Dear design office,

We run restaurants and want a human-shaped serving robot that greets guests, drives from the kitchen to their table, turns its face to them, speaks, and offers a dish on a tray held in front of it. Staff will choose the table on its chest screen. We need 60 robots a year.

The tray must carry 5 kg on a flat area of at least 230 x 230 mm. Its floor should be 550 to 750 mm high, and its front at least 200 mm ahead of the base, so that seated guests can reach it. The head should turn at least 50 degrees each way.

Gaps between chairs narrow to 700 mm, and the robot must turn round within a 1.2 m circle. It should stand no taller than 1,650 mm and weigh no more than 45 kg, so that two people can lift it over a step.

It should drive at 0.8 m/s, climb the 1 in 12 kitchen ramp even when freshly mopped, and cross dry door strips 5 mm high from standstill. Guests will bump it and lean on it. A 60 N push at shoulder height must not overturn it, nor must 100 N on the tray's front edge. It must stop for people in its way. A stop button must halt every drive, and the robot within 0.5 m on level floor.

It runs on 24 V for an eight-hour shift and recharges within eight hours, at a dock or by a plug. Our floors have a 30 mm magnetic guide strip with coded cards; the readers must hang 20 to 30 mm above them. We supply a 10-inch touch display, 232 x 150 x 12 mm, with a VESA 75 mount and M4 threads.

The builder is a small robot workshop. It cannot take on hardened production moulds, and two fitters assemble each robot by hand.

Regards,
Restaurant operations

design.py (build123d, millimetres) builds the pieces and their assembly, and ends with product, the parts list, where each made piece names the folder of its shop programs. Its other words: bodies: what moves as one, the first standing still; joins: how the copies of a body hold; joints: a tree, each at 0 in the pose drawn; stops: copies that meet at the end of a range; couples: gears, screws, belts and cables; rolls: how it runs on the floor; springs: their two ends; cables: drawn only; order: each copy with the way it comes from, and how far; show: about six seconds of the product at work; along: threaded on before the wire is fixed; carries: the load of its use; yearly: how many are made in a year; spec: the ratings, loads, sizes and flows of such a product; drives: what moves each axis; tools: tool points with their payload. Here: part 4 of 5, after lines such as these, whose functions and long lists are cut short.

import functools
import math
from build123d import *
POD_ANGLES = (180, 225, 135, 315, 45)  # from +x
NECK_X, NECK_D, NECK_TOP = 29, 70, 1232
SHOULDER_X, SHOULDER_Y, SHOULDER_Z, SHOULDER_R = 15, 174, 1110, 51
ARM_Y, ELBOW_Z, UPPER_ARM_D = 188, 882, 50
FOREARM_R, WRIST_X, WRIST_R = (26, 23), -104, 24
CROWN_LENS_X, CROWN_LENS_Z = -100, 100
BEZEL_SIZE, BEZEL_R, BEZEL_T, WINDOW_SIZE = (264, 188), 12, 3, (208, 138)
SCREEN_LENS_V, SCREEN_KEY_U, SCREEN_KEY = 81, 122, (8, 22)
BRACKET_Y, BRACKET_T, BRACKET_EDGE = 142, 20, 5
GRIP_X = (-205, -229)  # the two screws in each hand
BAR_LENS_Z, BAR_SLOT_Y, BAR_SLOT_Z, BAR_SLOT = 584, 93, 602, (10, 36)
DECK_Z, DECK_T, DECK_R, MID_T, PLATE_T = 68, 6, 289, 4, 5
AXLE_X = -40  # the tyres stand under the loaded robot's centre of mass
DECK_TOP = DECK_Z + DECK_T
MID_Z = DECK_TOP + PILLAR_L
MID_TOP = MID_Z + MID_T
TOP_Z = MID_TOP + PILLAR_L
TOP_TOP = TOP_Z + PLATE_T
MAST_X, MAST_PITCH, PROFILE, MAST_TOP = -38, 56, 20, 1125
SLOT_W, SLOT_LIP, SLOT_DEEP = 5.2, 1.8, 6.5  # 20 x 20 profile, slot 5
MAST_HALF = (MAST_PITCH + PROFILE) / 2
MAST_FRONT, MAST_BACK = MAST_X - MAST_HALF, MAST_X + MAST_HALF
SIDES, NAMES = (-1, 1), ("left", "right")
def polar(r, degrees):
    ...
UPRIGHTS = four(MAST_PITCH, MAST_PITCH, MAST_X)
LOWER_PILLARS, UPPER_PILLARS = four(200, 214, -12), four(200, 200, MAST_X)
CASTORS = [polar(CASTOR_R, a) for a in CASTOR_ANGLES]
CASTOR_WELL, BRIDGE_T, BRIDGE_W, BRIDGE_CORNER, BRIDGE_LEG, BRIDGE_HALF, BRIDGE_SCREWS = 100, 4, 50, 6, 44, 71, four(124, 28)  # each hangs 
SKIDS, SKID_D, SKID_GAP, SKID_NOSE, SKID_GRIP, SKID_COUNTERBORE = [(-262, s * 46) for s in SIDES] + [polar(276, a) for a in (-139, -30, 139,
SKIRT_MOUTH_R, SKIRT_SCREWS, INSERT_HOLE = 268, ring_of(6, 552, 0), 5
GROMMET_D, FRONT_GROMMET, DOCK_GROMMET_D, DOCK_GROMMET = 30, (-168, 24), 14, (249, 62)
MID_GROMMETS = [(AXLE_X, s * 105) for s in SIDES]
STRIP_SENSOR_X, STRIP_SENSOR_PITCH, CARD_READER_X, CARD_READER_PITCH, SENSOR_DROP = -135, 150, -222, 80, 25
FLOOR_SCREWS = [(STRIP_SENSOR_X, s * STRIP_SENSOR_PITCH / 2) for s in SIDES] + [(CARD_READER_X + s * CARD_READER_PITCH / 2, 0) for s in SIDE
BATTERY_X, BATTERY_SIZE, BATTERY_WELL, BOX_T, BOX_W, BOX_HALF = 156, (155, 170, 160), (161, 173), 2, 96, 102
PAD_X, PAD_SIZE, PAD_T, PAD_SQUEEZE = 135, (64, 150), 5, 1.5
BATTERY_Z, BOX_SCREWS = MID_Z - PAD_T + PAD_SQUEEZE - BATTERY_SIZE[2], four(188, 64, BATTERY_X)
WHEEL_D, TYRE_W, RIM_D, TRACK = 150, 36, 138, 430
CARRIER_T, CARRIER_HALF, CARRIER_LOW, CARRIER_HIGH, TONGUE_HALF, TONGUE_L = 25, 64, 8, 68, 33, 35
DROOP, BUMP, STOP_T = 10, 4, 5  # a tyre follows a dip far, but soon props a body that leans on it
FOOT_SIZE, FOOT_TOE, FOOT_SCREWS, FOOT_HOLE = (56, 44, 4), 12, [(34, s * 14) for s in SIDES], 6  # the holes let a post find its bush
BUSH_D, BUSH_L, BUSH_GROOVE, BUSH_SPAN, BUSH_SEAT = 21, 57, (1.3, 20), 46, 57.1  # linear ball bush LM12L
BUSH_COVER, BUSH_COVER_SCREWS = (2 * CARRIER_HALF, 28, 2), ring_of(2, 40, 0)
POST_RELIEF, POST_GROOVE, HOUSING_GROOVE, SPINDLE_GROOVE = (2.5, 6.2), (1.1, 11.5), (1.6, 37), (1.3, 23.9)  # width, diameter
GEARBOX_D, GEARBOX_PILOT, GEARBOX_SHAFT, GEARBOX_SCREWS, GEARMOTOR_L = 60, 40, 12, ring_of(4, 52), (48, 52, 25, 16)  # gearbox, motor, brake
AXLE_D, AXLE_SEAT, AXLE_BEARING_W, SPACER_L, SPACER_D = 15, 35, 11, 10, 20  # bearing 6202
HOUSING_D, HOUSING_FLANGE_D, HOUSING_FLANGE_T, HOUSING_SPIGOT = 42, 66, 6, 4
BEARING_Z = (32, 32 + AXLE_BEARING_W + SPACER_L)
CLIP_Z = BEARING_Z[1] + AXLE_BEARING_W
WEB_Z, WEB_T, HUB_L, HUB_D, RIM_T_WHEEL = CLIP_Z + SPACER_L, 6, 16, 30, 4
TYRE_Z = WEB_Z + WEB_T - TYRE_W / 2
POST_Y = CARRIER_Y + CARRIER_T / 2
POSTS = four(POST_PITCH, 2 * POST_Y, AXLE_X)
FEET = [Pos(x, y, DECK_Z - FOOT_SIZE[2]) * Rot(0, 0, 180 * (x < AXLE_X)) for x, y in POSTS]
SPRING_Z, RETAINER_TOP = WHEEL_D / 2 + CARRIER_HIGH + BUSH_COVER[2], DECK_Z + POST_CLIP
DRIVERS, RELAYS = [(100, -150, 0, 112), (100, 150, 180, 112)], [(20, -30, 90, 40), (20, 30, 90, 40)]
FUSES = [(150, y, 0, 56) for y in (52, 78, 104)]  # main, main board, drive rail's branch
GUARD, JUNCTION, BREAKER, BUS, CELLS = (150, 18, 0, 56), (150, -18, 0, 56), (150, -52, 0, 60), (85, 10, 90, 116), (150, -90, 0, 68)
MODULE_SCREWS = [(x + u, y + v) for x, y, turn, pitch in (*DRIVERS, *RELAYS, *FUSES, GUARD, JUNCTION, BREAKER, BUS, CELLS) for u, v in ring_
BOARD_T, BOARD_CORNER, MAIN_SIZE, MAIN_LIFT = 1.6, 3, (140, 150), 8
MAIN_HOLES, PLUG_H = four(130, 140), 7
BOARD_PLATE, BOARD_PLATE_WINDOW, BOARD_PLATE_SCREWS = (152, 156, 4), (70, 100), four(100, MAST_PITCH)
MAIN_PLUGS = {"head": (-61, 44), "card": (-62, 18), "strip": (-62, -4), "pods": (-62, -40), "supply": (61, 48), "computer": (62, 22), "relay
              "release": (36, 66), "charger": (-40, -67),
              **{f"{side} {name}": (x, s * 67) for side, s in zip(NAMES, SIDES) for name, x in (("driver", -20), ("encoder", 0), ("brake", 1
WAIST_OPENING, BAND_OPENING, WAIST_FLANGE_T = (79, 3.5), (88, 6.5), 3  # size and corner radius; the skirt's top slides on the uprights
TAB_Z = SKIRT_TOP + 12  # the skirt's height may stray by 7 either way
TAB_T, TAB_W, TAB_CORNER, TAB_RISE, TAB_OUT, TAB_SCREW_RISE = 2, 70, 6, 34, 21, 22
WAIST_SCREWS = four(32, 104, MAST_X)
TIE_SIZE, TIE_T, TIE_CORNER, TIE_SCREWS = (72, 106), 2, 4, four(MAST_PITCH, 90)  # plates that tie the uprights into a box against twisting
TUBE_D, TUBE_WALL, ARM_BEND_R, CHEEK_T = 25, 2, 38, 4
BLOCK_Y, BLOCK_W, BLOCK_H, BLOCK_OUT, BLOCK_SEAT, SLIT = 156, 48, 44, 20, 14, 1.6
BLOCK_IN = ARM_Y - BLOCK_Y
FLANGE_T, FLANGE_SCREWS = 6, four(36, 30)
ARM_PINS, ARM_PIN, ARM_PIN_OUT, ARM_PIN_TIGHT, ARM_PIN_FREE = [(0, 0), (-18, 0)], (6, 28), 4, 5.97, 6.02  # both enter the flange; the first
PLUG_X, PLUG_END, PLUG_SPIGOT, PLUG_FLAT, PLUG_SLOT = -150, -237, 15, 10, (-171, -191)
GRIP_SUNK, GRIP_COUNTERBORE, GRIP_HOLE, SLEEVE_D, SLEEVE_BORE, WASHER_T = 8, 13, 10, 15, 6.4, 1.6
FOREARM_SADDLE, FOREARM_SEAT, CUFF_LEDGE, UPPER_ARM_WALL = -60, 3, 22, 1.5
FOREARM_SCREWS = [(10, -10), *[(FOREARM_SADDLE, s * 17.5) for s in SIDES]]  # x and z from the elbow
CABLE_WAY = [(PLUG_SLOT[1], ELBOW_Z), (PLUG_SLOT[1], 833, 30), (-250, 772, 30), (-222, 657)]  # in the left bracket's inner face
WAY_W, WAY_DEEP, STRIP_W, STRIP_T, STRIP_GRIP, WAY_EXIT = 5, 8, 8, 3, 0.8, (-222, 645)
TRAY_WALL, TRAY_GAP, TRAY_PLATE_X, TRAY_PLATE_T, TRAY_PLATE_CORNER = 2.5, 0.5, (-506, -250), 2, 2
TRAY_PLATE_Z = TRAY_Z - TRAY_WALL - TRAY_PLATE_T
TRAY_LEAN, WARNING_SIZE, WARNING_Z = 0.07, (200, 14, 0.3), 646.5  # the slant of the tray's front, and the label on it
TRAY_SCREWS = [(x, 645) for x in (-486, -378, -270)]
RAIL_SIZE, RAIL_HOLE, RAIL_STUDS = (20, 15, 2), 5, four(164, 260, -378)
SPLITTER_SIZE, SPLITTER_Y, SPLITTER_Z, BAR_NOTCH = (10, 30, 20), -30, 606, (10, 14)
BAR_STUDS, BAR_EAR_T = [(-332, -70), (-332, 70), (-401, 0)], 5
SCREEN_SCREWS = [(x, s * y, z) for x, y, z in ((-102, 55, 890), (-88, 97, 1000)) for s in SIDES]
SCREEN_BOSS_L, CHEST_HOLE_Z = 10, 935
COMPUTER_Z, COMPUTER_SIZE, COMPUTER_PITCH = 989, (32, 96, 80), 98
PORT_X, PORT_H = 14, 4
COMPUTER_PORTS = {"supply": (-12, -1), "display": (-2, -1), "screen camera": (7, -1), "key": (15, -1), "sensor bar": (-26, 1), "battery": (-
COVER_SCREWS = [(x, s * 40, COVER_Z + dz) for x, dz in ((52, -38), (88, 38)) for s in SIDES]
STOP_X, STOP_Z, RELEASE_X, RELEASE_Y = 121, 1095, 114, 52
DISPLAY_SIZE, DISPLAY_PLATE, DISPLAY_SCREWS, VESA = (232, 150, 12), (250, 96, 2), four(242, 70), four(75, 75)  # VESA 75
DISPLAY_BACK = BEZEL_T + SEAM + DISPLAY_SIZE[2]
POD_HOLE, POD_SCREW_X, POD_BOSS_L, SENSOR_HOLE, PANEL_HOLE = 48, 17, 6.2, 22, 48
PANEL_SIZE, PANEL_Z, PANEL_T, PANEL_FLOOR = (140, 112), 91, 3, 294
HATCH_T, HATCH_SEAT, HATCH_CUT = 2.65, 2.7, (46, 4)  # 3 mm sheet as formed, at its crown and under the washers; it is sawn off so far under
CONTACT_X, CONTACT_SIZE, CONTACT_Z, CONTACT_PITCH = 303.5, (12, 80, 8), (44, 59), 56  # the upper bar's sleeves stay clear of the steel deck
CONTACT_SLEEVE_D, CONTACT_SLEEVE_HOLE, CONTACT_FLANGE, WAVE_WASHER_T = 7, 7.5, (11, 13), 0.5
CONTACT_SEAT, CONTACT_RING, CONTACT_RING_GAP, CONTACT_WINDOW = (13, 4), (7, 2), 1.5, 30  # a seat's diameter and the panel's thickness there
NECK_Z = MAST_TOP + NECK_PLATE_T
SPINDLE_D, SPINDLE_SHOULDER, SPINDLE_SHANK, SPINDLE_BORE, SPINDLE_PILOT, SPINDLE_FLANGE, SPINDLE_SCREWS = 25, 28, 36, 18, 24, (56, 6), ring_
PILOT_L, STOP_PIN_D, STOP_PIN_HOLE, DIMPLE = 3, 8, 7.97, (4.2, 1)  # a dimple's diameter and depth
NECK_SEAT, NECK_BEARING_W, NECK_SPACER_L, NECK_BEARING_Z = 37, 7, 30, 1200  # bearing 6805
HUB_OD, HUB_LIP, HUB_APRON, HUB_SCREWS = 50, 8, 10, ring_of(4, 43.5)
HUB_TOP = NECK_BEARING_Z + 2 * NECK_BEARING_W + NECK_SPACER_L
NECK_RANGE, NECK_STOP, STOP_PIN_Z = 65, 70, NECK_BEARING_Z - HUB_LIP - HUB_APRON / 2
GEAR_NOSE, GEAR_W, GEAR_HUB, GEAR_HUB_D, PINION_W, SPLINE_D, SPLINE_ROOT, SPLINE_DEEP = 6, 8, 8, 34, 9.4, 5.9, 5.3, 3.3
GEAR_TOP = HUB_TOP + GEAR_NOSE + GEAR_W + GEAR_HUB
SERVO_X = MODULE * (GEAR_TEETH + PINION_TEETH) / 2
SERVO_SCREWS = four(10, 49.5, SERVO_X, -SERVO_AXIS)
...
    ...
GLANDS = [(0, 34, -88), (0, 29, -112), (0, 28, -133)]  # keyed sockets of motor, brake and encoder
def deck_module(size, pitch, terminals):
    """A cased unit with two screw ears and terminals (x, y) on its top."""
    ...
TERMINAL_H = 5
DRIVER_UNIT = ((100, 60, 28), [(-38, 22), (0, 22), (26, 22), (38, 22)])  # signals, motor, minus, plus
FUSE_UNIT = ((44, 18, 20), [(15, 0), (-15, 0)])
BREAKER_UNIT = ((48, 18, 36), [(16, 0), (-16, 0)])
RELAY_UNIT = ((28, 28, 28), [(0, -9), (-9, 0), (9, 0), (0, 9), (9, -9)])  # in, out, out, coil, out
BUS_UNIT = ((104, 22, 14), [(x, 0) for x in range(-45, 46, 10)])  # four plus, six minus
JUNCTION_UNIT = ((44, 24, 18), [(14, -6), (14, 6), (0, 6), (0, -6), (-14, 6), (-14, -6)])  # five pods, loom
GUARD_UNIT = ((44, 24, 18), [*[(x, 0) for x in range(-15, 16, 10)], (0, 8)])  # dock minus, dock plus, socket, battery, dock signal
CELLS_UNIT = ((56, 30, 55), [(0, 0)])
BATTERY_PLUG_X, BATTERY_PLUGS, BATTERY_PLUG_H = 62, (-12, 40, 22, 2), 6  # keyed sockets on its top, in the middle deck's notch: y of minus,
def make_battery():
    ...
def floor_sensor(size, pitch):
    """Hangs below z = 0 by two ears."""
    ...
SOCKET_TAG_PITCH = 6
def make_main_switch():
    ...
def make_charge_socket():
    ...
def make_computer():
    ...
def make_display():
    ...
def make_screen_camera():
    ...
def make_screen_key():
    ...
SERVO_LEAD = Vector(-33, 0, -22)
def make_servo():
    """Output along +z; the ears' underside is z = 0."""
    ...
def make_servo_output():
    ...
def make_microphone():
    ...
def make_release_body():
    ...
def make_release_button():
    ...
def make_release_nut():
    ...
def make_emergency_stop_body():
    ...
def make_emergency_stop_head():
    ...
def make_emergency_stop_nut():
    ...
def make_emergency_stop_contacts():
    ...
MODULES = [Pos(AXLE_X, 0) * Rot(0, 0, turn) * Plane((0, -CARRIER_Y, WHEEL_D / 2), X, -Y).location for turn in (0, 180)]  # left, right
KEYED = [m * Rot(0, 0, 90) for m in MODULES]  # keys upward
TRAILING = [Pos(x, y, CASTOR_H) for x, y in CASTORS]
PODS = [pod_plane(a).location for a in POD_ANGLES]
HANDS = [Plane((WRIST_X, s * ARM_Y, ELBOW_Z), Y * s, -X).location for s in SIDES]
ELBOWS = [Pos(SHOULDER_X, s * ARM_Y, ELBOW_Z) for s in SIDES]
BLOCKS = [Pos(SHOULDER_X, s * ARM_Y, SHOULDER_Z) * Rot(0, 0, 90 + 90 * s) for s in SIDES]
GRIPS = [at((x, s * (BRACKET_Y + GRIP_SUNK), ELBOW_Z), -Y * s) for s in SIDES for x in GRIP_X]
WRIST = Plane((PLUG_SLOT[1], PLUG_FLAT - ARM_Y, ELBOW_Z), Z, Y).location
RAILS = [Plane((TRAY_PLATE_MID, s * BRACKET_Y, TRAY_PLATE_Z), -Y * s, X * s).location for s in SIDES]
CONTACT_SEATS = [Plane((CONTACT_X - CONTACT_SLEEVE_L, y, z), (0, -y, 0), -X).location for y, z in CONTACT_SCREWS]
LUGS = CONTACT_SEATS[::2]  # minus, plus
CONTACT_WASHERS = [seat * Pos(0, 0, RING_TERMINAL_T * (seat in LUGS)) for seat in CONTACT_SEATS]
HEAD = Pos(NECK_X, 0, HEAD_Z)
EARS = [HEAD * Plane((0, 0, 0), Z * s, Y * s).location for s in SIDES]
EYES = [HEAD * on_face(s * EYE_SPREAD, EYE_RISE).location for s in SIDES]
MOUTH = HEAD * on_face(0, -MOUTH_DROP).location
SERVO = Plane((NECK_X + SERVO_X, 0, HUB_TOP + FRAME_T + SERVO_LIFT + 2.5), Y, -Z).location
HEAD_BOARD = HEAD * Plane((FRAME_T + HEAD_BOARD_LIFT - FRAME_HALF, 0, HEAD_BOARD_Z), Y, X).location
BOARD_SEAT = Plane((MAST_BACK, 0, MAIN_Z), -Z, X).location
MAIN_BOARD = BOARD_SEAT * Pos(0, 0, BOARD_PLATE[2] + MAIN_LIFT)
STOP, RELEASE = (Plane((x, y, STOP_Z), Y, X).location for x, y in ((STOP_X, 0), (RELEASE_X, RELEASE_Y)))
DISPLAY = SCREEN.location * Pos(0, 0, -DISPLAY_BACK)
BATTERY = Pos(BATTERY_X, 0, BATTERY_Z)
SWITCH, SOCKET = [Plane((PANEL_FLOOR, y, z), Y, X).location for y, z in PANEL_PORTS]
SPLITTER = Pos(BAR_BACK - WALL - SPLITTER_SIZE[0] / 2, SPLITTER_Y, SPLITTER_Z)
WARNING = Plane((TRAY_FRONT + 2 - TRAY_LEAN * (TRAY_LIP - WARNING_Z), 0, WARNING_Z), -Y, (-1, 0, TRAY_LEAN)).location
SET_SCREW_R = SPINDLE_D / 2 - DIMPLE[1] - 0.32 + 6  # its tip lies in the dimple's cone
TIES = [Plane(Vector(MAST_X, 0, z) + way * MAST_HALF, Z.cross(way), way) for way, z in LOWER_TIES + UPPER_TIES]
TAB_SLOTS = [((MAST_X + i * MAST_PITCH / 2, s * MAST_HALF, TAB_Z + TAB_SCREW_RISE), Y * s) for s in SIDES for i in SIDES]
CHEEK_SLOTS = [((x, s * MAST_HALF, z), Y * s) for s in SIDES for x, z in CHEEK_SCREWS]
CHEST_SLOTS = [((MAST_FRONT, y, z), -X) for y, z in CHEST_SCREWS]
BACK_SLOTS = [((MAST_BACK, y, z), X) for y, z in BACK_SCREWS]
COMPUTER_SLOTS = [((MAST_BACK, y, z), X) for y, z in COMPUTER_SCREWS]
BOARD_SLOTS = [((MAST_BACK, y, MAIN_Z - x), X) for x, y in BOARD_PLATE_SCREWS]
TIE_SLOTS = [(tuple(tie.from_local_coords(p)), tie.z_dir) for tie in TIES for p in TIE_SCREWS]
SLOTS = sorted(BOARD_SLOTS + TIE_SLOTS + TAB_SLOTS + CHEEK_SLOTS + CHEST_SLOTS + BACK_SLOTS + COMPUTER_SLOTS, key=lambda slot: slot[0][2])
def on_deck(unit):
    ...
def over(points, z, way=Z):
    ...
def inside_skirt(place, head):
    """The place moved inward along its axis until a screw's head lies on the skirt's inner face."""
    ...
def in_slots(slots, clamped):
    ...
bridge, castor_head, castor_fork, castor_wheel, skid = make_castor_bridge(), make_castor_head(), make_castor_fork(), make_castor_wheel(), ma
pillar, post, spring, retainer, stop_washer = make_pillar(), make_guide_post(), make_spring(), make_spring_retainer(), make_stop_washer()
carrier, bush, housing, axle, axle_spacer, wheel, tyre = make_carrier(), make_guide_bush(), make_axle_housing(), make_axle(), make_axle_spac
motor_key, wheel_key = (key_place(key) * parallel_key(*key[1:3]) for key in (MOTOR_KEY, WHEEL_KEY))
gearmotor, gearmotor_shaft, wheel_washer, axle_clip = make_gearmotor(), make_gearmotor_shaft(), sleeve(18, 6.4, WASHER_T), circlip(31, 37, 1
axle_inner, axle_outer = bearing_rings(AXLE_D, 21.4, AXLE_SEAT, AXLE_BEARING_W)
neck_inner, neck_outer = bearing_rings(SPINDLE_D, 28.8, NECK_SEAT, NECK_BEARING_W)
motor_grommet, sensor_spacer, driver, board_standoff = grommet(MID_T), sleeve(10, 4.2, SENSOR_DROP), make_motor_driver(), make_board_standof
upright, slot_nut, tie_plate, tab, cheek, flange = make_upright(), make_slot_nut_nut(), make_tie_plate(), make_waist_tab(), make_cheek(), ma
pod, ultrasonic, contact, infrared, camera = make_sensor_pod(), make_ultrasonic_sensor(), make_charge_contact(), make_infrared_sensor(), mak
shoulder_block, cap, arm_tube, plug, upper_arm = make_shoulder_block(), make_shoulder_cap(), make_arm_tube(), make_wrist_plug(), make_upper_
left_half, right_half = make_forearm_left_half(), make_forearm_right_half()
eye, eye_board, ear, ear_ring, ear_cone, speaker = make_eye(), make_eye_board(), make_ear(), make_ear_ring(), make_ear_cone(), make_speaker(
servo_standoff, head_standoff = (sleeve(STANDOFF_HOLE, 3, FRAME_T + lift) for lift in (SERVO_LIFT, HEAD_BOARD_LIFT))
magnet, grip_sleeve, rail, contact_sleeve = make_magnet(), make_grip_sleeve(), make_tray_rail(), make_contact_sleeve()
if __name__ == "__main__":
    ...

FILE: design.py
    lug, lug_sleeve, contact_ring = make_ring_terminal_terminal(), make_ring_terminal_sleeve(), Solid.make_torus(sum(CONTACT_RING) / 2, CONTACT_RING[1] / 2)
    fuse_holder, small_washer = deck_module(FUSE_UNIT[0], FUSES[0][3], FUSE_UNIT[1]), sleeve(9, 4.3, 0.8)
    foot, bush_cover, post_clip, relay = make_post_foot(), make_bush_cover(), circlip(POST_GROOVE[1], 15, 1, 7.7, 1.8), deck_module(RELAY_UNIT[0], RELAYS[0][3], RELAY_UNIT[1])

    assembly = Compound(children=[
        Pos(0, 0, DECK_Z) * make_bottom_deck(),  # Bottom deck-1
        *[p * bridge for p in BRIDGES],  # Castor bridge
        *[p * cap_screw(6, 10) for p in over(BRIDGE_TAPS, DECK_TOP + BRIDGE_T)],  # Bridge screw
        *[p * castor_head for p in TRAILING],  # Castor head
        *[p * castor_fork for p in TRAILING],  # Castor fork
        *[p * castor_wheel for p in TRAILING],  # Castor wheel
        *[p * lock_nut(CASTOR_STEM) for p in over(CASTORS, CASTOR_H + BRIDGE_T)],  # Castor nut
        *[p * skid for p in over(SKIDS, DECK_Z, -Z)],  # Skid
        *[p * sleeve(12, 6.4, WASHER_T) for p in over(SKIDS, DECK_Z - SKID_GRIP, -Z)],  # Skid washer
        *[p * cap_screw(6, 30) for p in over(SKIDS, DECK_Z - SKID_GRIP - WASHER_T, -Z)],  # Skid screw
        Pos(*FRONT_GROMMET, DECK_Z) * grommet(DECK_T),  # Deck grommet-1
        Pos(*DOCK_GROMMET, DECK_Z) * grommet(DECK_T, DOCK_GROMMET_D),  # Dock grommet-1
        Pos(STRIP_SENSOR_X, 0, DECK_Z - SENSOR_DROP) * floor_sensor((25, 136, 17), STRIP_SENSOR_PITCH),  # Strip sensor-1
        Pos(CARD_READER_X, 0, DECK_Z - SENSOR_DROP) * Rot(0, 0, 90) * floor_sensor((60, 66, 17), CARD_READER_PITCH),  # Card reader-1
        *[p * sensor_spacer for p in over(FLOOR_SCREWS, DECK_Z - SENSOR_DROP)],  # Sensor spacer
        *[p * cap_screw(4, 35) for p in over(FLOOR_SCREWS, DECK_Z - SENSOR_DROP - 6, -Z)],  # Sensor screw
        *[p * foot for p in FEET],  # Post foot
        *[p * cap_screw(5, 10) for p in over(FOOT_TAPS, DECK_Z - FOOT_SIZE[2], -Z)],  # Foot screw
        *[p * post for p in over(POSTS, DECK_Z)],  # Guide post
        *[p * lock_nut(8) for p in over(POSTS, DECK_Z - FOOT_SIZE[2], -Z)],  # Post nut
        *[p * stop_washer for p in over(POSTS, DECK_Z) + over(POSTS, SPRING_Z + BUMP)],  # Stop washer
        *[p * spring for p in over(POSTS, SPRING_Z)],  # Spring
        *[p * retainer for p in over(POSTS, RETAINER_TOP, -Z)],  # Spring retainer
        *[p * post_clip for p in over(POSTS, RETAINER_TOP + POST_GROOVE[0] - 1)],  # Post circlip
        *[m * carrier for m in MODULES],  # Carrier
        *[p * bush for p in over(POSTS, WHEEL_D / 2 + CARRIER_HIGH - BUSH_SEAT)],  # Guide bush
        *[Pos(AXLE_X, s * POST_Y, SPRING_Z - BUSH_COVER[2]) * bush_cover for s in SIDES],  # Bush cover
        *[Pos(AXLE_X, s * POST_Y) * p * button_screw(4, 10) for s in SIDES for p in over(BUSH_COVER_SCREWS, SPRING_Z)],  # Bush screw
        *[m * gearmotor for m in MODULES],  # Gearmotor
        *[k * gearmotor_shaft for k in KEYED],  # Gearmotor shaft
        *[k * motor_key for k in KEYED],  # Motor key
        *[m * housing for m in MODULES],  # Axle housing
        *[m * p * cap_screw(5, 40) for m in MODULES for p in over(GEARBOX_SCREWS, CARRIER_T + HOUSING_FLANGE_T)],  # Housing screw
        *[m * Pos(0, 0, z) * axle_inner for m in MODULES for z in BEARING_Z],  # Axle bearing inner
        *[m * Pos(0, 0, z) * axle_outer for m in MODULES for z in BEARING_Z],  # Axle bearing outer
        *[m * Pos(0, 0, CLIP_Z + 0.05) * axle_clip for m in MODULES],  # Housing circlip
        *[k * axle for k in KEYED],  # Axle
        *[m * Pos(0, 0, z + AXLE_BEARING_W) * axle_spacer for m in MODULES for z in BEARING_Z],  # Axle spacer
        *[k * wheel_key for k in KEYED],  # Wheel key
        *[k * wheel for k in KEYED],  # Wheel
        *[m * Pos(0, 0, TYRE_Z) * tyre for m in MODULES],  # Tyre
        *[m * Pos(0, 0, WEB_Z + HUB_L) * wheel_washer for m in MODULES],  # Wheel washer
        *[m * Pos(0, 0, WEB_Z + HUB_L + WASHER_T) * cap_screw(6, 12) for m in MODULES],  # Wheel screw
        Pos(AXLE_X, 0, LEAF_Z) * make_roll_leaf(),  # Roll leaf-1
        *[Pos(AXLE_X, 0) * p * cap_screw(5, 10) for p in over(LEAF_SCREWS, LEAF_Z, -Z)],  # Leaf screw
        Pos(BATTERY_X, 0, DECK_Z) * Rot(180, 0, 0) * make_battery_box(),  # Battery box-1
        BATTERY * make_battery(),  # Battery-1
        Pos(PAD_X, 0, MID_Z - PAD_T) * make_battery_pad(),  # Battery pad-1
        *[p * button_screw(4, 8) for p in over(BOX_SCREWS, DECK_Z - BOX_T, -Z)],  # Box screw
        *[p * pillar for p in over(LOWER_PILLARS, DECK_TOP) + over(UPPER_PILLARS, MID_TOP)],  # Pillar
        *[p * cap_screw(6, 16) for p in over(LOWER_PILLARS, DECK_Z, -Z) + over(UPPER_PILLARS, MID_Z, -Z) + over(LOWER_PILLARS, MID_TOP) + over(UPPER_PILLARS, TOP_TOP)],  # Pillar screw
        Pos(0, 0, MID_Z) * make_middle_deck(),  # Middle deck-1
        *[p * motor_grommet for p in over(MID_GROMMETS, MID_Z)],  # Motor grommet
        Pos(MAST_X, 0, TOP_Z) * grommet(PLATE_T),  # Plate grommet-1
        *[on_deck(d) * driver for d in DRIVERS],  # Motor driver
        on_deck(FUSES[0]) * fuse_holder,  # Fuse holder-1
        on_deck(FUSES[1]) * fuse_holder,  # Board fuse holder-1
        on_deck(FUSES[2]) * fuse_holder,  # Branch fuse holder-1
        on_deck(CELLS) * deck_module(CELLS_UNIT[0], CELLS[3], CELLS_UNIT[1]),  # Release battery-1
        on_deck(BREAKER) * deck_module(BREAKER_UNIT[0], BREAKER[3], BREAKER_UNIT[1]),  # Breaker-1
        *[on_deck(r) * relay for r in RELAYS],  # Drive relay
        on_deck(BUS) * deck_module(BUS_UNIT[0], BUS[3], BUS_UNIT[1]),  # Terminal block-1
        on_deck(GUARD) * deck_module(GUARD_UNIT[0], GUARD[3], GUARD_UNIT[1]),  # Charge guard-1
        on_deck(JUNCTION) * deck_module(JUNCTION_UNIT[0], JUNCTION[3], JUNCTION_UNIT[1]),  # Pod junction-1
        *[p * button_screw(4, 8) for p in over(MODULE_SCREWS, MID_TOP + 3)],  # Module screw
        BOARD_SEAT * make_board_plate(),  # Board plate-1
        *[p * button_screw(4, 10) for p in in_slots(BOARD_SLOTS, BOARD_PLATE[2])],  # Board plate screw
        *[MAIN_BOARD * p * board_standoff for p in over(MAIN_HOLES, -MAIN_LIFT)],  # Board standoff
        MAIN_BOARD * make_main_board(),  # Main board-1
        *[MAIN_BOARD * p * button_screw(3, 6) for p in over(MAIN_HOLES, BOARD_T)],  # Board screw
        Pos(0, 0, TOP_Z) * make_top_deck(),  # Top deck-1
        *[p * upright for p in over(UPRIGHTS, TOP_TOP)],  # Upright
        *[p * cap_screw(5, 20) for p in over(UPRIGHTS, TOP_Z, -Z) + over(UPRIGHTS, NECK_Z)],  # Upright screw
        *[Plane(Vector(p) - way * SLOT_LIP, Z, way).location * slot_nut for p, way in SLOTS],  # Slot nut
        *[tie.location * tie_plate for tie in TIES],  # Tie plate
        *[p * button_screw(4, 8) for p in in_slots(TIE_SLOTS, TIE_T)],  # Tie screw
        *[Plane((MAST_X, s * MAST_HALF, TAB_Z), Y * s, Z).location * tab for s in SIDES],  # Waist tab
        *[p * clinch_nut() for p in over(WAIST_SCREWS, TAB_Z, -Z)],  # Tab nut
        *[p * button_screw(4, 8) for p in in_slots(TAB_SLOTS, TAB_T)],  # Tab screw
        make_skirt(),  # Skirt-1
        *[p * insert(4, 4) for p in over(SKIRT_SCREWS, DECK_TOP, -Z)],  # Skirt insert
        *[p * cap_screw(4, 10) for p in over(SKIRT_SCREWS, DECK_Z, -Z)],  # Skirt screw
        HATCH_BASE * make_service_hatch(),  # Service hatch-1
        *[p * insert(4, 4) for p in hatch_places()],  # Hatch insert
        *[p * Pos(0, 0, HATCH_SEAT) * small_washer for p in hatch_places()],  # Hatch washer
        *[p * Pos(0, 0, HATCH_SEAT + 0.8) * button_screw(4, 8) for p in hatch_places()],  # Hatch screw
        make_base_trim(),  # Base trim-1
        *[p * pod for p in PODS],  # Sensor pod
        *[p * ultrasonic for p in PODS],  # Ultrasonic sensor
        *[p * at((s * POD_SCREW_X, 0, -POD_BOSS_L), -Z) * insert(3, 4) for p in PODS for s in SIDES],  # Pod insert
        *[inside_skirt(p * Pos(s * POD_SCREW_X, 0), 5.7) * button_screw(3, 10) for p in PODS for s in SIDES],  # Pod screw
        make_charge_panel(),  # Charge panel-1
        *[p * insert(4, 4) for p in PANEL_PLACES],  # Trim insert
        *[p * Pos(0, 0, PANEL_T) * small_washer for p in PANEL_PLACES],  # Panel washer
        *[p * Pos(0, 0, PANEL_T + 0.8) * button_screw(4, 8) for p in PANEL_PLACES],  # Panel screw
        *[Pos(CONTACT_X, 0, z) * contact for z in CONTACT_Z],  # Charge contact
        *[seat * Rot(180, 0, 0) * contact_sleeve for seat in CONTACT_SEATS],  # Contact sleeve
        *[seat * Pos(0, 0, -CONTACT_FLANGE[1] - CONTACT_RING_GAP / 2) * contact_ring for seat in CONTACT_SEATS],  # Contact ring
        *[p * lug for p in LUGS],  # Ring terminal
        *[p * lug_sleeve for p in LUGS],  # Terminal sleeve
        *[p * sleeve(9, 4.3, WAVE_WASHER_T) for p in CONTACT_WASHERS],  # Contact washer
        *[p * Pos(0, 0, WAVE_WASHER_T) * cap_screw(4, 25) for p in CONTACT_WASHERS],  # Contact screw
        SWITCH * make_main_switch(),  # Main switch-1
        SOCKET * make_charge_socket(),  # Charge socket-1
        SOCKET * Pos(0, 0, -4) * hexagon(14, 2, 12),  # Socket nut-1
        make_waist_band(),  # Waist band-1
        *[p * button_screw(4, 8) for p in over(WAIST_SCREWS, TAB_Z + TAB_T + WAIST_FLANGE_T)],  # Waist screw
        at((SHOULDER_X, -CROSSBAR_HALF, SHOULDER_Z), Y) * make_crossbar(),  # Crossbar-1
        *[Plane.XZ.offset(d).location * cheek for d in (MAST_HALF, -MAST_HALF - CHEEK_T)],  # Cheek
        *[b * Plane((0, BLOCK_IN, 0), X, Y).location * flange for b in BLOCKS],  # Shoulder flange
        *[p * cap_screw(4, 10) for p in in_slots(CHEEK_SLOTS, CHEEK_T)],  # Cheek screw
        Pos(MAST_BACK, 0, COMPUTER_Z) * make_computer(),  # Computer-1
        *[p * button_screw(4, 8) for p in in_slots(COMPUTER_SLOTS, 2)],  # Computer screw
        Pos(0, 0, MAST_TOP) * make_neck_plate(),  # Neck plate-1
        *[b * shoulder_block for b in BLOCKS],  # Shoulder block
        *[b * at((x, BLOCK_IN - ARM_PIN_DEEP, z), Y) * dowel(*ARM_PIN) for b in BLOCKS for x, z in ARM_PINS],  # Arm pin
        *[b * at((x, -BLOCK_OUT, z), -Y) * cap_screw(5, 60) for b in BLOCKS for x, z in FLANGE_SCREWS],  # Shoulder screw
        *[b * Pos(0, ARM_Y - SHOULDER_Y) * cap for b in BLOCKS],  # Shoulder cap
        *[e * arm_tube for e in ELBOWS],  # Arm tube
        *[h * Pos(0, 0, WRIST_X - PLUG_X) * plug for h in HANDS],  # Wrist plug
        *[e * Pos(0, 0, CUFF_LEDGE) * upper_arm for e in ELBOWS],  # Upper arm
        *[e * left_half for e in ELBOWS],  # Forearm left half
        *[e * right_half for e in ELBOWS],  # Forearm right half
        *[e * at((x, FOREARM_SEAT, z), Y) * tapping_screw(2.9, 13) for e in ELBOWS for x, z in FOREARM_SCREWS],  # Forearm screw
        HANDS[0] * make_hand(),  # Hand-1
        HANDS[1] * make_right_hand(),  # Right hand-1
        WRIST * make_wrist_socket(),  # Wrist socket-1
        WRIST * make_lead_plug(),  # Lead plug-1
        *[at((x, s * (BRACKET_Y + BRACKET_T), ELBOW_Z), Y * s) * grip_sleeve for s in SIDES for x in GRIP_X],  # Grip sleeve
        Plane.XZ.offset(BRACKET_Y).location * make_left_bracket(),  # Left bracket-1
        Plane.XZ.offset(-BRACKET_Y - BRACKET_T).location * make_right_bracket(),  # Right bracket-1
        Plane.XZ.offset(BRACKET_Y).location * make_cable_strip(),  # Cable strip-1
        *[p * sleeve(12, 6.4, WASHER_T) for p in GRIPS],  # Grip washer
        *[p * Pos(0, 0, WASHER_T) * cap_screw(6, 45) for p in GRIPS],  # Grip screw
        *[r * rail for r in RAILS],  # Tray rail
        Pos(TRAY_PLATE_MID, 0, TRAY_PLATE_Z) * make_tray_plate(),  # Tray plate-1
        *[at((x, s * (BRACKET_Y - RAIL_SIZE[2]), z), -Y * s) * button_screw(4, 10) for s in SIDES for x, z in TRAY_SCREWS],  # Tray screw
        make_tray(),  # Tray-1
        WARNING * Box(*WARNING_SIZE, align=UP),  # Tray warning-1
        make_sensor_bar(),  # Sensor bar-1
        *[p * clinch_stud(4, 12) for p in over(BAR_STUDS + RAIL_STUDS, TRAY_PLATE_Z + TRAY_PLATE_T, -Z)],  # Bar stud
        *[p * lock_nut(4) for p in over(BAR_STUDS, TRAY_PLATE_Z - BAR_EAR_T, -Z) + over(RAIL_STUDS, TRAY_PLATE_Z - RAIL_SIZE[2], -Z)],  # Bar nut
        at((BAR_LENS_X - 1, 0, BAR_LENS_Z), X) * camera,  # Tray camera-1
        *[Pos(BAR_SLOT_X - 1, s * BAR_SLOT_Y, BAR_SLOT_Z) * infrared for s in SIDES],  # Infrared sensor
        SPLITTER * Box(*SPLITTER_SIZE),  # Sensor hub-1
        Pos(NECK_X, 0, NECK_Z) * make_neck_spindle(),  # Neck spindle-1
        *[Pos(NECK_X, 0) * p * cap_screw(4, 12) for p in over(SPINDLE_SCREWS, NECK_Z + SPINDLE_FLANGE[1])],  # Spindle screw
        at((NECK_X + SPINDLE_BORE / 2, 0, STOP_PIN_Z), X) * dowel(STOP_PIN_D, 16),  # Stop pin-1
        make_collar(),  # Collar-1
        *[p * tapping_screw(3.5, 19) for p in over(COLLAR_SCREWS, MAST_TOP, -Z)],  # Collar screw
        make_chest(),  # Chest-1
        *[at(p, -X) * insert(4, 8) for p in SCREEN_SCREWS],  # Chest insert
        make_back(),  # Back-1
        *[p * cap_screw(4, 10) for p in in_slots(CHEST_SLOTS + BACK_SLOTS, 4)],  # Shell screw
        make_rear_cover(),  # Rear cover-1
        *[at((x + 2.5, y, z), X) * tapping_screw(2.9, 9.5) for x, y, z in COVER_SCREWS],  # Cover screw
        STOP * make_emergency_stop_body(),  # Stop button body-1
        STOP * make_emergency_stop_head(),  # Stop button head-1

        STOP * make_emergency_stop_nut(),  # Stop button nut-1
        STOP * make_emergency_stop_contacts(),  # Stop button contacts-1
        RELEASE * make_release_body(),  # Release switch-1
        RELEASE * make_release_button(),  # Release button-1
        RELEASE * make_release_nut(),  # Release nut-1
        make_screen_housing(),  # Screen housing-1
        *[at((x - SCREEN_BOSS_L, y, z), -X) * cap_screw(4, 16) for x, y, z in SCREEN_SCREWS],  # Screen screw
        DISPLAY * make_display(),  # Display-1
        DISPLAY * Pos(0, 0, -DISPLAY_PLATE[2]) * make_display_plate(),  # Display plate-1
        *[DISPLAY * p * button_screw(4, 6) for p in over(VESA, -DISPLAY_PLATE[2], -Z)],  # Display screw
        *[DISPLAY * p * tapping_screw(2.9, 9.5) for p in over(DISPLAY_SCREWS, 0)],  # Plate screw
        SCREEN.location * Pos(0, 0, -BEZEL_T) * make_screen_bezel(),  # Screen bezel-1
        SCREEN.location * Pos(0, SCREEN_LENS_V, -BEZEL_T) * make_screen_camera(),  # Screen camera-1
        SCREEN.location * Pos(SCREEN_KEY_U, 0, -BEZEL_T) * make_screen_key(),  # Screen key-1
        Pos(NECK_X, 0, NECK_BEARING_Z - HUB_LIP) * make_head_hub(),  # Head hub-1
        *[Pos(NECK_X, 0, z) * neck_inner for z in (NECK_BEARING_Z, HUB_TOP - NECK_BEARING_W)],  # Neck bearing inner
        *[Pos(NECK_X, 0, z) * neck_outer for z in (NECK_BEARING_Z, HUB_TOP - NECK_BEARING_W)],  # Neck bearing outer
        Pos(NECK_X, 0, NECK_BEARING_Z + NECK_BEARING_W) * make_neck_spacer(),  # Neck spacer-1
        Pos(NECK_X, 0, NECK_BEARING_Z + NECK_BEARING_W) * make_inner_spacer(),  # Inner spacer-1
        Pos(NECK_X, 0, HUB_TOP) * make_head_frame(),  # Head frame-1
        *[HEAD * at((FRAME_HALF - FRAME_T, y, z), -X) * clinch_nut() for y, z in HEAD_BACK_SCREWS],  # Frame nut
        *[Pos(NECK_X, 0) * p * button_screw(3, 8) for p in over(HUB_SCREWS, HUB_TOP + FRAME_T)],  # Hub screw
        Pos(NECK_X, 0, HUB_TOP) * make_neck_gear(),  # Neck gear-1
        *[Pos(NECK_X, 0, GEAR_TOP - GEAR_HUB / 2) * at(polar(SET_SCREW_R, a), (*polar(1, a), 0)) * set_screw(4, 6) for a in GEAR_SET_SCREWS],  # Gear set screw
        Pos(NECK_X, 0, GEAR_TOP + 0.05) * circlip(23.9, 29.5, 1.2, 14.8),  # Neck circlip-1
        *[Pos(NECK_X, 0) * p * servo_standoff for p in over(SERVO_SCREWS, HUB_TOP)],  # Servo standoff
        SERVO * make_servo(),  # Neck servo-1
        SERVO * make_servo_output(),  # Servo output-1
        *[Pos(NECK_X, 0) * p * button_screw(3, 8) for p in over(SERVO_SCREWS, SERVO.position.Z)],  # Servo screw
        Pos(NECK_X + SERVO_X, 0, HUB_TOP + GEAR_NOSE) * Rot(0, 0, PINION_TURN) * make_pinion(),  # Pinion-1
        at((NECK_X + SERVO_X, 0, HUB_TOP + GEAR_NOSE), -Z) * button_screw(3, 10),  # Pinion screw-1
        HEAD_BOARD * make_head_board(),  # Head board-1
        *[HEAD_BOARD * p * head_standoff for p in over(HEAD_BOARD_HOLES, -HEAD_BOARD_LIFT - FRAME_T)],  # Head standoff
        *[HEAD_BOARD * p * button_screw(3, 6) for p in over(HEAD_BOARD_HOLES, BOARD_T)],  # Head board screw
        HEAD * make_face_shell(),  # Face-1
        *[HEAD * at((-FRAME_HALF, y, z), X) * insert(4, 8) for y, z in FACE_SCREWS],  # Face insert
        *[HEAD * at((FRAME_T - FRAME_HALF, y, z), X) * cap_screw(4, 8) for y, z in FACE_SCREWS],  # Face screw
        HEAD * make_head_back(),  # Head back-1
        *[HEAD * at((FRAME_HALF + 4, y, z), X) * cap_screw(4, 10) for y, z in HEAD_BACK_SCREWS],  # Head back screw
        *[HEAD * at((3, y, z), X) * tapping_screw(3.5, 13) for y, z in TEMPLE_SCREWS],  # Temple screw
        HEAD * make_crown(),  # Crown-1
        *[HEAD * Pos(x, 0, z - MAGNET_T) * magnet for x, z in CROWN_PEGS],  # Head magnet
        *[HEAD * Pos(x, 0, z) * magnet for x, z in CROWN_PEGS],  # Crown magnet
        HEAD * at((CROWN_LENS_X, 0, CROWN_LENS_Z), X) * camera,  # Crown camera-1
        *[e * eye for e in EYES],  # Eye
        *[e * Pos(0, 0, EYE_BOARD_R) * eye_board for e in EYES],  # Eye board
        *[e * p * tapping_screw(2.2, 6.5) for e in EYES for p in over(EYE_BOARD_HOLES, EYE_BOARD_R, -Z)],  # Eye screw
        MOUTH * make_mouth(),  # Mouth-1
        MOUTH * Pos(0, 0, MICROPHONE_R) * make_microphone(),  # Microphone-1
        *[e * ear for e in EARS],  # Ear
        *[e * ear_ring for e in EARS],  # Ear ring
        *[e * ear_cone for e in EARS],  # Ear cone
        *[e * Pos(0, 0, SPEAKER_Y) * speaker for e in EARS],  # Speaker
    ])


# ---------------------------------------------------------------- cables
def cable(d, colour, *way):
    """Straight runs between corners (x, y, z), bent at four diameters or at a fourth number; a name in the way says which body holds what follows."""
    body, corners, through = "frame", [], []
    for item in way:
        if isinstance(item, str):
            body = item
        else:
            corners.append((body, Vector(*tuple(item)[:3]), (*item, 4 * d)[3]))
    for k, (body, p, r) in enumerate(corners):
        runs = [(b[1] - a[1]).normalized() for a, b in zip(corners, corners[1:])][max(k - 1, 0):k + 1]
        lead = r * math.tan(math.radians(runs[0].get_angle(runs[1])) / 2) if len(runs) == 2 else 0
        through += [[body, [round(v, 2) for v in p + run * s * lead], [round(v, 3) for v in run]] for run, s in zip(runs, SIDES)]
    return {"d": d, "finish": f"{colour} rubber", "through": through}


def point(place, *local):
    return (place * Pos(*local)).position


def terminal(place, sizes, k, height):
    """From a module's terminal straight up to the height at which its wire runs."""
    p = point(on_deck(place), *sizes[1][k], sizes[0][2] + TERMINAL_H)
    return [p, (p.X, p.Y, height)]


def main_plug(name, x, across=0):
    """From a socket of the main board straight out to that x."""
    u, v = MAIN_PLUGS[name]
    p = point(MAIN_BOARD, u, v + across, BOARD_T + PLUG_H)
    return [p, (x, p.Y, p.Z)]


def down_from(name, x, height, across=0):
    """Out past the top deck's edge, and down."""
    way = main_plug(name, x, across)
    return [*way, (x, way[0].Y, height)]


def into_mast(name, x, dx, dy, entry, end, across=0):
    """Over the main board's top edge, and then up or down between the uprights."""
    return [*main_plug(name, x, across), (x, dy, entry), *riser((MAST_X, 0), dx, dy, entry, end)]


def head_plug(name, out):
    return [point(HEAD_BOARD, *HEAD_PLUGS[name], BOARD_T + PLUG_H - 1 + k) for k in (0, out)]


def port(name, height):
    y, s = COMPUTER_PORTS[name]
    return [(MAST_BACK + PORT_X, y, COMPUTER_Z + s * (COMPUTER_SIZE[2] / 2 + PORT_H)), (MAST_BACK + PORT_X, y, height)]


def battery_plug(k, height):
    p = point(BATTERY, BATTERY_PLUG_X, BATTERY_PLUGS[k], BATTERY_SIZE[2] + BATTERY_PLUG_H)
    return [p, (p.X, p.Y, height)]


def riser(hole, dx, dy, low, high):
    """Straight up through a hole, beside its centre."""
    return [(hole[0] + dx, hole[1] + dy, z) for z in (low, high)]


def power_wires():
    units = [*[(f, FUSE_UNIT) for f in FUSES], (BREAKER, BREAKER_UNIT), (GUARD, GUARD_UNIT), (BUS, BUS_UNIT), (CELLS, CELLS_UNIT), *[(r, RELAY_UNIT) for r in RELAYS]]
    fuse, board_fuse, branch_fuse, breaker, guard, bus, cells, first, second = (functools.partial(terminal, *unit) for unit in units)
    tabs, tags = [point(SWITCH, 0, s * 3.5, -25) for s in SIDES], [point(SOCKET, 0, s * SOCKET_TAG_PITCH / 2, -21) for s in SIDES]
    climb = lambda start, x, top, aside=0: [start, (x, start.Y, start.Z), (x, start.Y, MID_TOP), (205, start.Y + aside, top)]  # from the rear panel up behind the battery
    charger = main_plug("charger", 56)
    wires = [cable(3.6, "red", *battery_plug(1, 246), *fuse(0, 246)[::-1]),
             cable(3.6, "red", *climb(tabs[1], 254, 286, 10), *fuse(1, 286)[::-1]),
             cable(3.6, "red", *climb(tabs[0], 243, 276, -8), *breaker(0, 276)[::-1]),
             cable(3.6, "red", *breaker(1, 266), *bus(0, 266)[::-1]),
             cable(3.6, "red", *bus(2, 256), *first(0, 256)[::-1]),
             cable(3.6, "red", *first(2, 270), *second(0, 270)[::-1]),
             cable(3.6, "black", *battery_plug(0, 272), *bus(5, 272)[::-1]),
             cable(3, "red", *bus(3, 297), *board_fuse(0, 297)[::-1]),
             cable(2.4, "red", *down_from("supply", 104, 315, 2), *board_fuse(1, 270)[::-1]),
             cable(2.4, "black", *down_from("supply", 92, 315, -2), *bus(8, 270)[::-1]),
             cable(3, "black", *down_from("relays", 90, 318, -5), *first(3, 318)[::-1]),
             cable(3, "black", *down_from("relays", 90, 318), *second(3, 318)[::-1]),
             cable(3, "red", *second(4, 252), *branch_fuse(0, 252)[::-1]),
             cable(2.4, "red", *branch_fuse(1, 280), *down_from("relays", 118, 330, 5)[::-1]),
             cable(2.4, "black", *bus(9, 240), *riser(LOWER_PILLARS[3], 0, 0, 240, MID_TOP + 6)),
             cable(4, "black", *climb(tags[0], 243, 252), *guard(2, 252)[::-1]),
             cable(4, "black", *guard(3, 245), *battery_plug(2, 245)[::-1]),
             cable(2.5, "grey", *climb(tags[1], 254, 300), (110, -50, 365), (110, charger[0].Y, charger[0].Z), charger[0]),
             cable(2.5, "grey", *guard(4, 310), (100, -50, 340), *main_plug("charger", 100, 3)[::-1]),
             cable(2.5, "black", *cells(0, 300), (150, 40, 345), *main_plug("release", 140, -3)[::-1])]
    for k, (lug, colour, s) in enumerate(zip(LUGS, ("black", "red"), SIDES)):
        start = point(lug, *LUG_WIRE)
        wires.append(cable(2.4, colour, start, (start.X, 0, start.Z), (270, 20, 46 + 4 * k), *riser(DOCK_GROMMET, 0, -s * 1.8, 46 + 4 * k, MID_TOP), (205, 34 - 4 * k, 278 - 4 * k), *guard(k, 278 - 4 * k)[::-1]))
    for k, (place, s) in enumerate(zip(DRIVERS, SIDES)):
        side, hole, driver = NAMES[k], MID_GROMMETS[k], functools.partial(terminal, place, DRIVER_UNIT)
        motor, brake, encoder = (point(MODULES[k], *gland) for gland in GLANDS)

        def loop(start, x, z, dx, dy, top):  # long enough for the module to be lowered and unplugged
            return [f"{side} carrier", start, (AXLE_X, start.Y, z), "frame", (AXLE_X + x, start.Y, z), (AXLE_X + x, hole[1] + dy, z), *riser(hole, dx, dy, z, top)]

        def up_to(name, x, y):  # round the top deck's side
            plug = main_plug(f"{side} {name}", x)
            return [(x, s * y, 315), (x, s * y, plug[0].Z), *plug[::-1]]

        wires += [cable(3, "red", *second(1 + k, 292), *driver(3, 292)[::-1]),
                  cable(3, "black", *bus(4 + 3 * k, 279), *driver(2, 279)[::-1]),
                  cable(6, "black", *loop(motor, -58, 155, -2, s * 8, 266), *driver(1, 266)[::-1]),
                  cable(3, "black", *loop(brake, 70, 155, 6, 0, 275), *up_to("brake", 34, 126)),
                  cable(4, "grey", *loop(encoder, 80, 172, -3, -s * 6, 285), *up_to("encoder", 38, 134)),
                  cable(4, "grey", *driver(0, 295), *up_to("driver", 62, 128))]
    return wires


def floor_cables():
    low, junction = DECK_Z - SENSOR_DROP - 9, functools.partial(terminal, JUNCTION, JUNCTION_UNIT)
    cables = [cable(6, "grey", *junction(5, 340), *down_from("pods", 90, 420)[::-1])]
    for s, name, x in ((-1, "strip", STRIP_SENSOR_X - 12.5), (1, "card", CARD_READER_X + 33)):
        cables.append(cable(3.5, "grey", *into_mast(name, 36, 6, s * 4, 506, 290), *riser(FRONT_GROMMET, 0, s * 4, 290, low), (x, FRONT_GROMMET[1] + s * 4, low)))
    # The pods' leads are clipped round the skirt's wall on the bench, and plugged in behind the hatch.
    for k, angle in enumerate(POD_ANGLES):
        s, z = -1 if angle >= 180 else 1, 134 + 6 * k
        along = [(*polar(268, s * a), z) for a in range(min(angle, 360 - angle) - 15, 15, -15)]
        y = s * (56 - 4 * k)
        cables.append(cable(3.5, "grey", *[point(PODS[k], 0, 0, -deep) for deep in (19, 35)], *along, *riser((259, y), 0, 0, z, MID_TOP), (200, y, 248 + 5 * k), *junction(k, 248 + 5 * k)[::-1]))
    return cables


def body_cables():
    mast, bore, screen = (MAST_X, 0), (NECK_X + 4, 0), functools.partial(point, SCREEN.location)
    exit_y, hub = -BRACKET_Y - STRIP_T - 3, functools.partial(point, SPLITTER)
    stop = lambda x, s: [point(STOP, x, s * y, 8 - EMERGENCY_STOP_DEEP) for y in (36, 14)]
    camera, crown = Vector(BAR_LENS_X + 25, 0, BAR_LENS_Z), point(HEAD, CROWN_LENS_X + 26, 0, CROWN_LENS_Z)
    return [cable(5, "black", *into_mast("computer", 52, 6, -6, 560, 885), *port("supply", 897)[::-1]),
            cable(3, "grey", *battery_plug(3, 305), *riser(mast, -2, 0, 305, 400), *riser(mast, 12, -14, 470, 1052), *port("battery", 1052)[::-1]),
            *[cable(2, "blue", *into_mast("release", 30 + 3 * k, -9 + 3 * k, 16, 514 + 3 * k, 1061 - 3 * k, 1 + 4 * k), (30, 16, 1061 - 3 * k), *[(55, RELEASE_Y + k * RELEASE_TAB_PITCH, z) for z in (1058 - 3 * k, STOP_Z)],
                    point(RELEASE, k * RELEASE_TAB_PITCH, 0, -RELEASE_DEPTH - RELEASE_TAB_L)) for k in (0, 1)],
            cable(4, "black", *into_mast("head", 46, -1, -9, 548, 1056), *riser(bore, 0, -4.4, 1070, 1240), "head", (bore[0], -4.4, 1298), *head_plug("supply", 10)[::-1]),
            cable(3.5, "black", *into_mast("servo", 58, -7, -6, 538, 1044), *riser(bore, -3.9, -2.3, 1064, 1240), "head", (bore[0] - 3.9, -2.3, 1312), (bore[0] - 3.9, -52, 1312),
                  point(SERVO, *(SERVO_LEAD - X * 19)), point(SERVO, *SERVO_LEAD)),
            *[cable(2, "yellow", *into_mast("stop", 40 + 3 * k, -9 + 3 * k, 0, 521 + 3 * k, 1050 - 3 * k, 5 * k - 1.25), (20, 15 + 3 * k, 1052 - 3 * k), *stop(x, -1)) for k, x in enumerate((-5, 5))],
            *[cable(2, "yellow", *into_mast("stop", 40 + 3 * k, -9 + 3 * k, -2.5, 521 + 3 * k, 1085 - 3 * k, 5 * k - 3.75), (45, 12 + 3 * k, 1088 - 3 * k), (55, 12 + 3 * k, 1112), (64, x, 1119), *stop(x, 1))
              for k, x in enumerate((-5, 5))],
            cable(4, "grey", *port("sound", 1056), *riser(bore, 0, 4.4, 1078, 1240), "head", (bore[0], 4.4, 1298), *head_plug("sound", 10)[::-1]),
            cable(3.5, "black", *port("crown camera", 1050), *riser(bore, 0, 0, 1078, 1240), "head", (bore[0], 0, crown.Z - 30), crown + X * 25, crown),
            cable(5, "black", *port("display", 916), (-24, 3, 916), (-60, 4, 916), screen(0, 0, -48), screen(0, 0, -DISPLAY_BACK - 6)),
            cable(2.5, "black", *port("screen camera", 922), (-100, 9, 934), screen(-12, 8, -27), screen(-48, 30, -23), screen(-48, SCREEN_LENS_V, -27), screen(-48, SCREEN_LENS_V, -5.5), screen(-20, SCREEN_LENS_V, -5.5)),
            cable(2, "black", *port("key", 908), (-60, 13, 908), (-100, 10, 925), (-128, 6, 921), screen(30, -58, -28), screen(SCREEN_KEY_U, -58, -28), screen(SCREEN_KEY_U, -58, -5), screen(SCREEN_KEY_U, -15, -5)),
            cable(3.5, "black", *port("sensor bar", 1052), (46, -55, 1052), (44, -100, 1100), (SHOULDER_X, -118, 1147), (SHOULDER_X, -ARM_Y, 1147), (SHOULDER_X, -ARM_Y, ELBOW_Z, ARM_BEND_R),
                  (PLUG_SLOT[0] + 5, -ARM_Y, ELBOW_Z), point(WRIST, 0, 14, -7), point(WRIST, 0, 3.9, -7)),
            cable(3.5, "black", point(WRIST, -3.5, 0, LEAD_PLUG_L - 3), *[(x, exit_y, z, *(r or [10.5])) for x, z, *r in [*CABLE_WAY[1:], WAY_EXIT]],
                  (WAY_EXIT[0], SPLITTER_Y, WAY_EXIT[1]), hub(0, 0, WAY_EXIT[1] - SPLITTER_Z), hub(0, 0, 10)),
            *[cable(2, "black", hub(0, s * 15, 4), hub(0, s * BAR_SLOT_Y - SPLITTER_Y, 4), (BAR_SLOT_X + 13, s * BAR_SLOT_Y, SPLITTER_Z + 4)) for s in SIDES],
            cable(2, "black", hub(0, 15, -4), hub(0, -SPLITTER_Y, -4), hub(0, -SPLITTER_Y, BAR_LENS_Z - SPLITTER_Z), camera)]


def head_cables():
    inside = functools.partial(point, HEAD)
    cables = [cable(2, "black", "head", *[point(MOUTH, 0, 0, r) for r in (MICROPHONE_R, 100)], inside(-70, 55, -80), inside(-20, 55, -93), *head_plug("microphone", 17)[::-1])]
    for k, s in enumerate(SIDES):
        cables += [cable(2.5, "black", "head", *[point(EYES[k], 0, 0, r) for r in (EYE_BOARD_R - PLUG_H + 1, 80)], inside(-18, s * 23, -10), *head_plug(f"eye {k + 1}", 18)[::-1]),
                   cable(2.5, "black", "head", *[inside(0, s * y, -18.5) for y in (SPEAKER_Y - 9.5, 75)], inside(-12, s * 38, -45), *head_plug(f"speaker {k + 1}", 22)[::-1])]
    return cables


# ---------------------------------------------------------------- the product
WHITE, BLUE, BLACK = "#f2f2f0 paint", "#2a72b8 paint", "black plastic"
STEEL, ALUMINIUM, SHEET_ALUMINIUM = "mild steel S235", "aluminium 6061-T6", "aluminium 5052-H32"


def copies(name, first, last=None):
    """Copies first to last of a piece; with one number, so many from the first."""
    return [f"{name}-{k}" for k in (range(first, last + 1) if last else range(1, first + 1))]


def pairs(firsts, seconds, kind):
    """Joins each of the first copies to its share of the second."""
    return [[a, seconds[k * len(seconds) // len(firsts)], kind] for k, a in enumerate(firsts)]


def thread(d, start, end, male=False, pitch=None):
    return {"male": male, "d": d, "pitch": pitch or PITCH[d], "from": list(start), "to": list(end)}


def unit(name, grams, finish=BLACK, material="ABS", **more):
    return {"bought": name, "grams": grams, "finish": finish, "material": material, **more}


def put(names, way=None, travel=None, **more):
    step = {"put": [names] if isinstance(names, str) else names, **more}
    return {**step, "from": list(way), "travel": travel} if way is not None else step


def group(name, *steps):
    return {"group": name, "steps": list(steps)}


MADE = {
    (STEEL, "dark grey paint"): ["Bottom deck", "Battery box", "Crossbar", "Cheek", "Shoulder flange", "Arm tube", "Wrist plug"],
    (STEEL, "zinc steel"): ["Waist tab", "Post foot", "Bush cover", "Castor bridge"],
    (SHEET_ALUMINIUM, "aluminium"): ["Middle deck", "Top deck", "Neck plate", "Tray plate", "Display plate", "Head frame", "Board plate", "Tie plate"],
    (ALUMINIUM, "aluminium"): ["Pillar", "Carrier", "Axle housing", "Wheel", "Spring retainer", "Shoulder block", "Neck spindle", "Head hub", "Neck spacer", "Inner spacer"],
    ("aluminium 6063-T6", "aluminium"): ["Upright", "Tray rail"],
    ("aluminium 6063-T6", WHITE): ["Upper arm"],
    ("hardened shaft steel", "steel"): ["Guide post"],
    ("stainless steel 303", "stainless steel"): ["Axle", "Axle spacer", "Grip sleeve"],
    ("spring steel", "blackened steel"): ["Spring", "Roll leaf"],
    ("brass C360", "brass"): ["Neck gear", "Pinion", "Contact sleeve"],
    ("brass C360", "nickel"): ["Charge contact"],
    ("acetal (POM)", "#e4e4e2 plastic"): ["Left bracket", "Right bracket"],
    ("acetal (POM)", "black plastic"): ["Skid"],
    ("rubber NR", "#e4e4e2 rubber"): ["Cable strip"],
    ("rubber NR", "black rubber"): ["Stop washer"],
    ("TPU", "dark grey rubber"): ["Tyre"],
    ("foam", "black foam"): ["Battery pad"],
    ("HDPE", "#f2f2f0 plastic"): ["Skirt"],
    ("HDPE", "#2a72b8 plastic"): ["Base trim"],
    ("ABS", "#e4e4e2 plastic"): ["Tray"],
    ("acrylic", "#fafafa plastic"): ["Screen bezel"],
    ("ABS", "#f2f2f0 plastic"): ["Service hatch"],
    ("PA12", WHITE): ["Sensor pod", "Collar", "Hand", "Right hand", "Sensor bar", "Screen housing", "Face", "Head back", "Ear"],
    ("PA12", BLUE): ["Waist band", "Chest", "Back", "Rear cover", "Shoulder cap", "Forearm left half", "Forearm right half", "Crown", "Charge panel"],
    ("PA12", "#9a9a9a paint"): ["Ear cone"],
    ("PA12", "#b5565a paint"): ["Mouth"],
    ("resin", "#5b7f9b plastic"): ["Eye"],
    ("resin", "#12283a plastic"): ["Ear ring"],
    ("FR4", "green"): ["Main board", "Head board", "Eye board"],
}
STANDARD = {
    "ISO4762 M4x8": ["Face screw"], "ISO4762 M4x10": ["Skirt screw", "Cheek screw", "Shell screw", "Head back screw"], "ISO4762 M4x12": ["Spindle screw"], "ISO4762 M4x16": ["Screen screw"],
    "ISO4762 M4x25": ["Contact screw"], "ISO4762 M4x35": ["Sensor screw"], "ISO4762 M5x10": ["Foot screw", "Leaf screw"], "ISO4762 M5x20": ["Upright screw"], "ISO4762 M5x60": ["Shoulder screw"],
    "ISO4762 M5x40": ["Housing screw"], "ISO4762 M6x10": ["Bridge screw"], "ISO4762 M6x12": ["Wheel screw"], "ISO4762 M6x16": ["Pillar screw"], "ISO4762 M6x30": ["Skid screw"], "ISO4762 M6x45": ["Grip screw"],
    "ISO7380 M3x6": ["Board screw", "Head board screw"], "ISO7380 M3x8": ["Hub screw", "Servo screw"], "ISO7380 M3x10": ["Pinion screw", "Pod screw"],
    "ISO7380 M4x6": ["Display screw"], "ISO7380 M4x8": ["Box screw", "Module screw", "Tie screw", "Tab screw", "Waist screw", "Computer screw", "Hatch screw", "Panel screw"],
    "ISO7380 M4x10": ["Tray screw", "Bush screw", "Board plate screw"],
    "TAPPING 2.2x6.5": ["Eye screw"], "TAPPING 2.9x9.5": ["Cover screw", "Plate screw"], "TAPPING 2.9x13": ["Forearm screw"], "TAPPING 3.5x13": ["Temple screw"], "TAPPING 3.5x19": ["Collar screw"],
    "ISO10511 M4": ["Bar nut"], "ISO7040 M8": ["Post nut"], "ISO7040 M10": ["Castor nut"], "ISO7089 M4": ["Hatch washer", "Panel washer"], "ISO7089 M6": ["Grip washer", "Skid washer"], "STUD M4x12": ["Bar stud"], "CLINCH M4": ["Frame nut", "Tab nut"],
    "STANDOFF M3x25": ["Servo standoff"], "STANDOFF M3x8": ["Head standoff"], "MAGNET 8x3": ["Head magnet", "Crown magnet"], "INSERT M3x4": ["Pod insert"], "ORING 7x2": ["Contact ring"],
    "ISO4026 M4x6": ["Gear set screw"], "ISO2338 8x16": ["Stop pin"], "ISO2338 6x28": ["Arm pin"], "DIN137 M4": ["Contact washer"], "INSERT M4x4": ["Skirt insert", "Hatch insert", "Trim insert"], "INSERT M4x8": ["Chest insert", "Face insert"],
    "BEARING 6202": ["Axle bearing inner", "Axle bearing outer"], "BEARING 6805": ["Neck bearing inner", "Neck bearing outer"],
}
CASTOR = "swivel castor 75 x 25 rubber, offset 24, height 100, stem M10 x 25, 60 kg"
GEARMOTOR = "brushless planetary gear motor 60 mm, 24 V 60 W, 3000 rpm, 25:1, 3.8 N m, spring-applied brake 0.1 N m 24 V 3 W, encoder 500 lines"
NECK_SERVO = "hobby servo standard 65 g, digital, 270 deg, 6 V, 3.2 N m"
STOP_BUTTON = "emergency stop button 22 mm, 40 mm head, twist release, 2 NC"
RELEASE_SWITCH = "panel push button 19 mm, momentary, flush, 5 A"
CHARGE_SOCKET = "dc panel socket 5.5 x 2.5, M12, 36 V 5 A, with an isolated 1 A contact that the plug opens"
RING_TERMINAL = "crimp ring terminal M4, blue, 1.5-2.5 mm2"
BOUGHT = {
    "Castor head": unit(CASTOR, 63, "zinc steel", "zinc steel", threads=[thread(CASTOR_STEM, (0, 0, 0), (0, 0, CASTOR_STEML), True)]),
    "Castor fork": unit(CASTOR, 118, "zinc steel", "zinc steel"),
    "Castor wheel": unit(CASTOR, 101, "grey", "rubber"),
    "Gearmotor": unit(GEARMOTOR, 1950, "black paint", "steel", threads=[thread(5, (x, y, 0), (x, y, -11)) for x, y in GEARBOX_SCREWS]),
    "Gearmotor shaft": unit(GEARMOTOR, 30, "steel", "steel"),
    "Guide bush": unit("linear ball bush 12 x 21 x 57, long, 657 N", 80, "ground steel", "bearing steel"),
    "Post circlip": unit("shaft circlip DIN 471 12 x 1", 0.5, "blackened steel", "spring steel", flexible=True),
    "Housing circlip": unit("bore circlip DIN 472 35 x 1.5", 3.5, "blackened steel", "spring steel", flexible=True),
    "Neck circlip": unit("shaft circlip DIN 471 25 x 1.2", 2, "blackened steel", "spring steel", flexible=True),
    "Motor key": unit("parallel key DIN6885 A 4 x 4 x 16, steel C45", 2, "steel", "steel C45"),
    "Wheel key": unit("parallel key DIN6885 A 5 x 5 x 12, steel C45", 2, "steel", "steel C45"),
    "Wheel washer": unit("large washer ISO 7093 M6", 3, "zinc steel", "mild steel"),
    "Deck grommet": unit("rubber grommet for a 30 mm hole, 30 x 24, 6 mm panel", 3, "black rubber", "rubber", flexible=True),
    "Dock grommet": unit("rubber grommet for a 14 mm hole, 14 x 8, 6 mm panel", 1.5, "black rubber", "rubber", flexible=True),
    "Motor grommet": unit("rubber grommet for a 30 mm hole, 30 x 24, 4 mm panel", 3, "black rubber", "rubber", flexible=True),
    "Plate grommet": unit("rubber grommet for a 30 mm hole, 30 x 24, 5 mm panel", 3, "black rubber", "rubber", flexible=True),
    "Strip sensor": unit("magnetic guide sensor, 16 points, RS-232, 12 V 0.5 W", 130, "dark grey plastic"),
    "Card reader": unit("RFID reader 125 kHz, TTL serial, 12 V 1 W", 70, "grey plastic"),
    "Sensor spacer": unit("spacer sleeve 4.2 x 10 x 25, nylon", 2, "white plastic", "pa6"),
    "Battery": unit("lithium iron phosphate battery pack 24 V 30 Ah with protection board, thermistor and serial gauge", 7300, "blue plastic"),
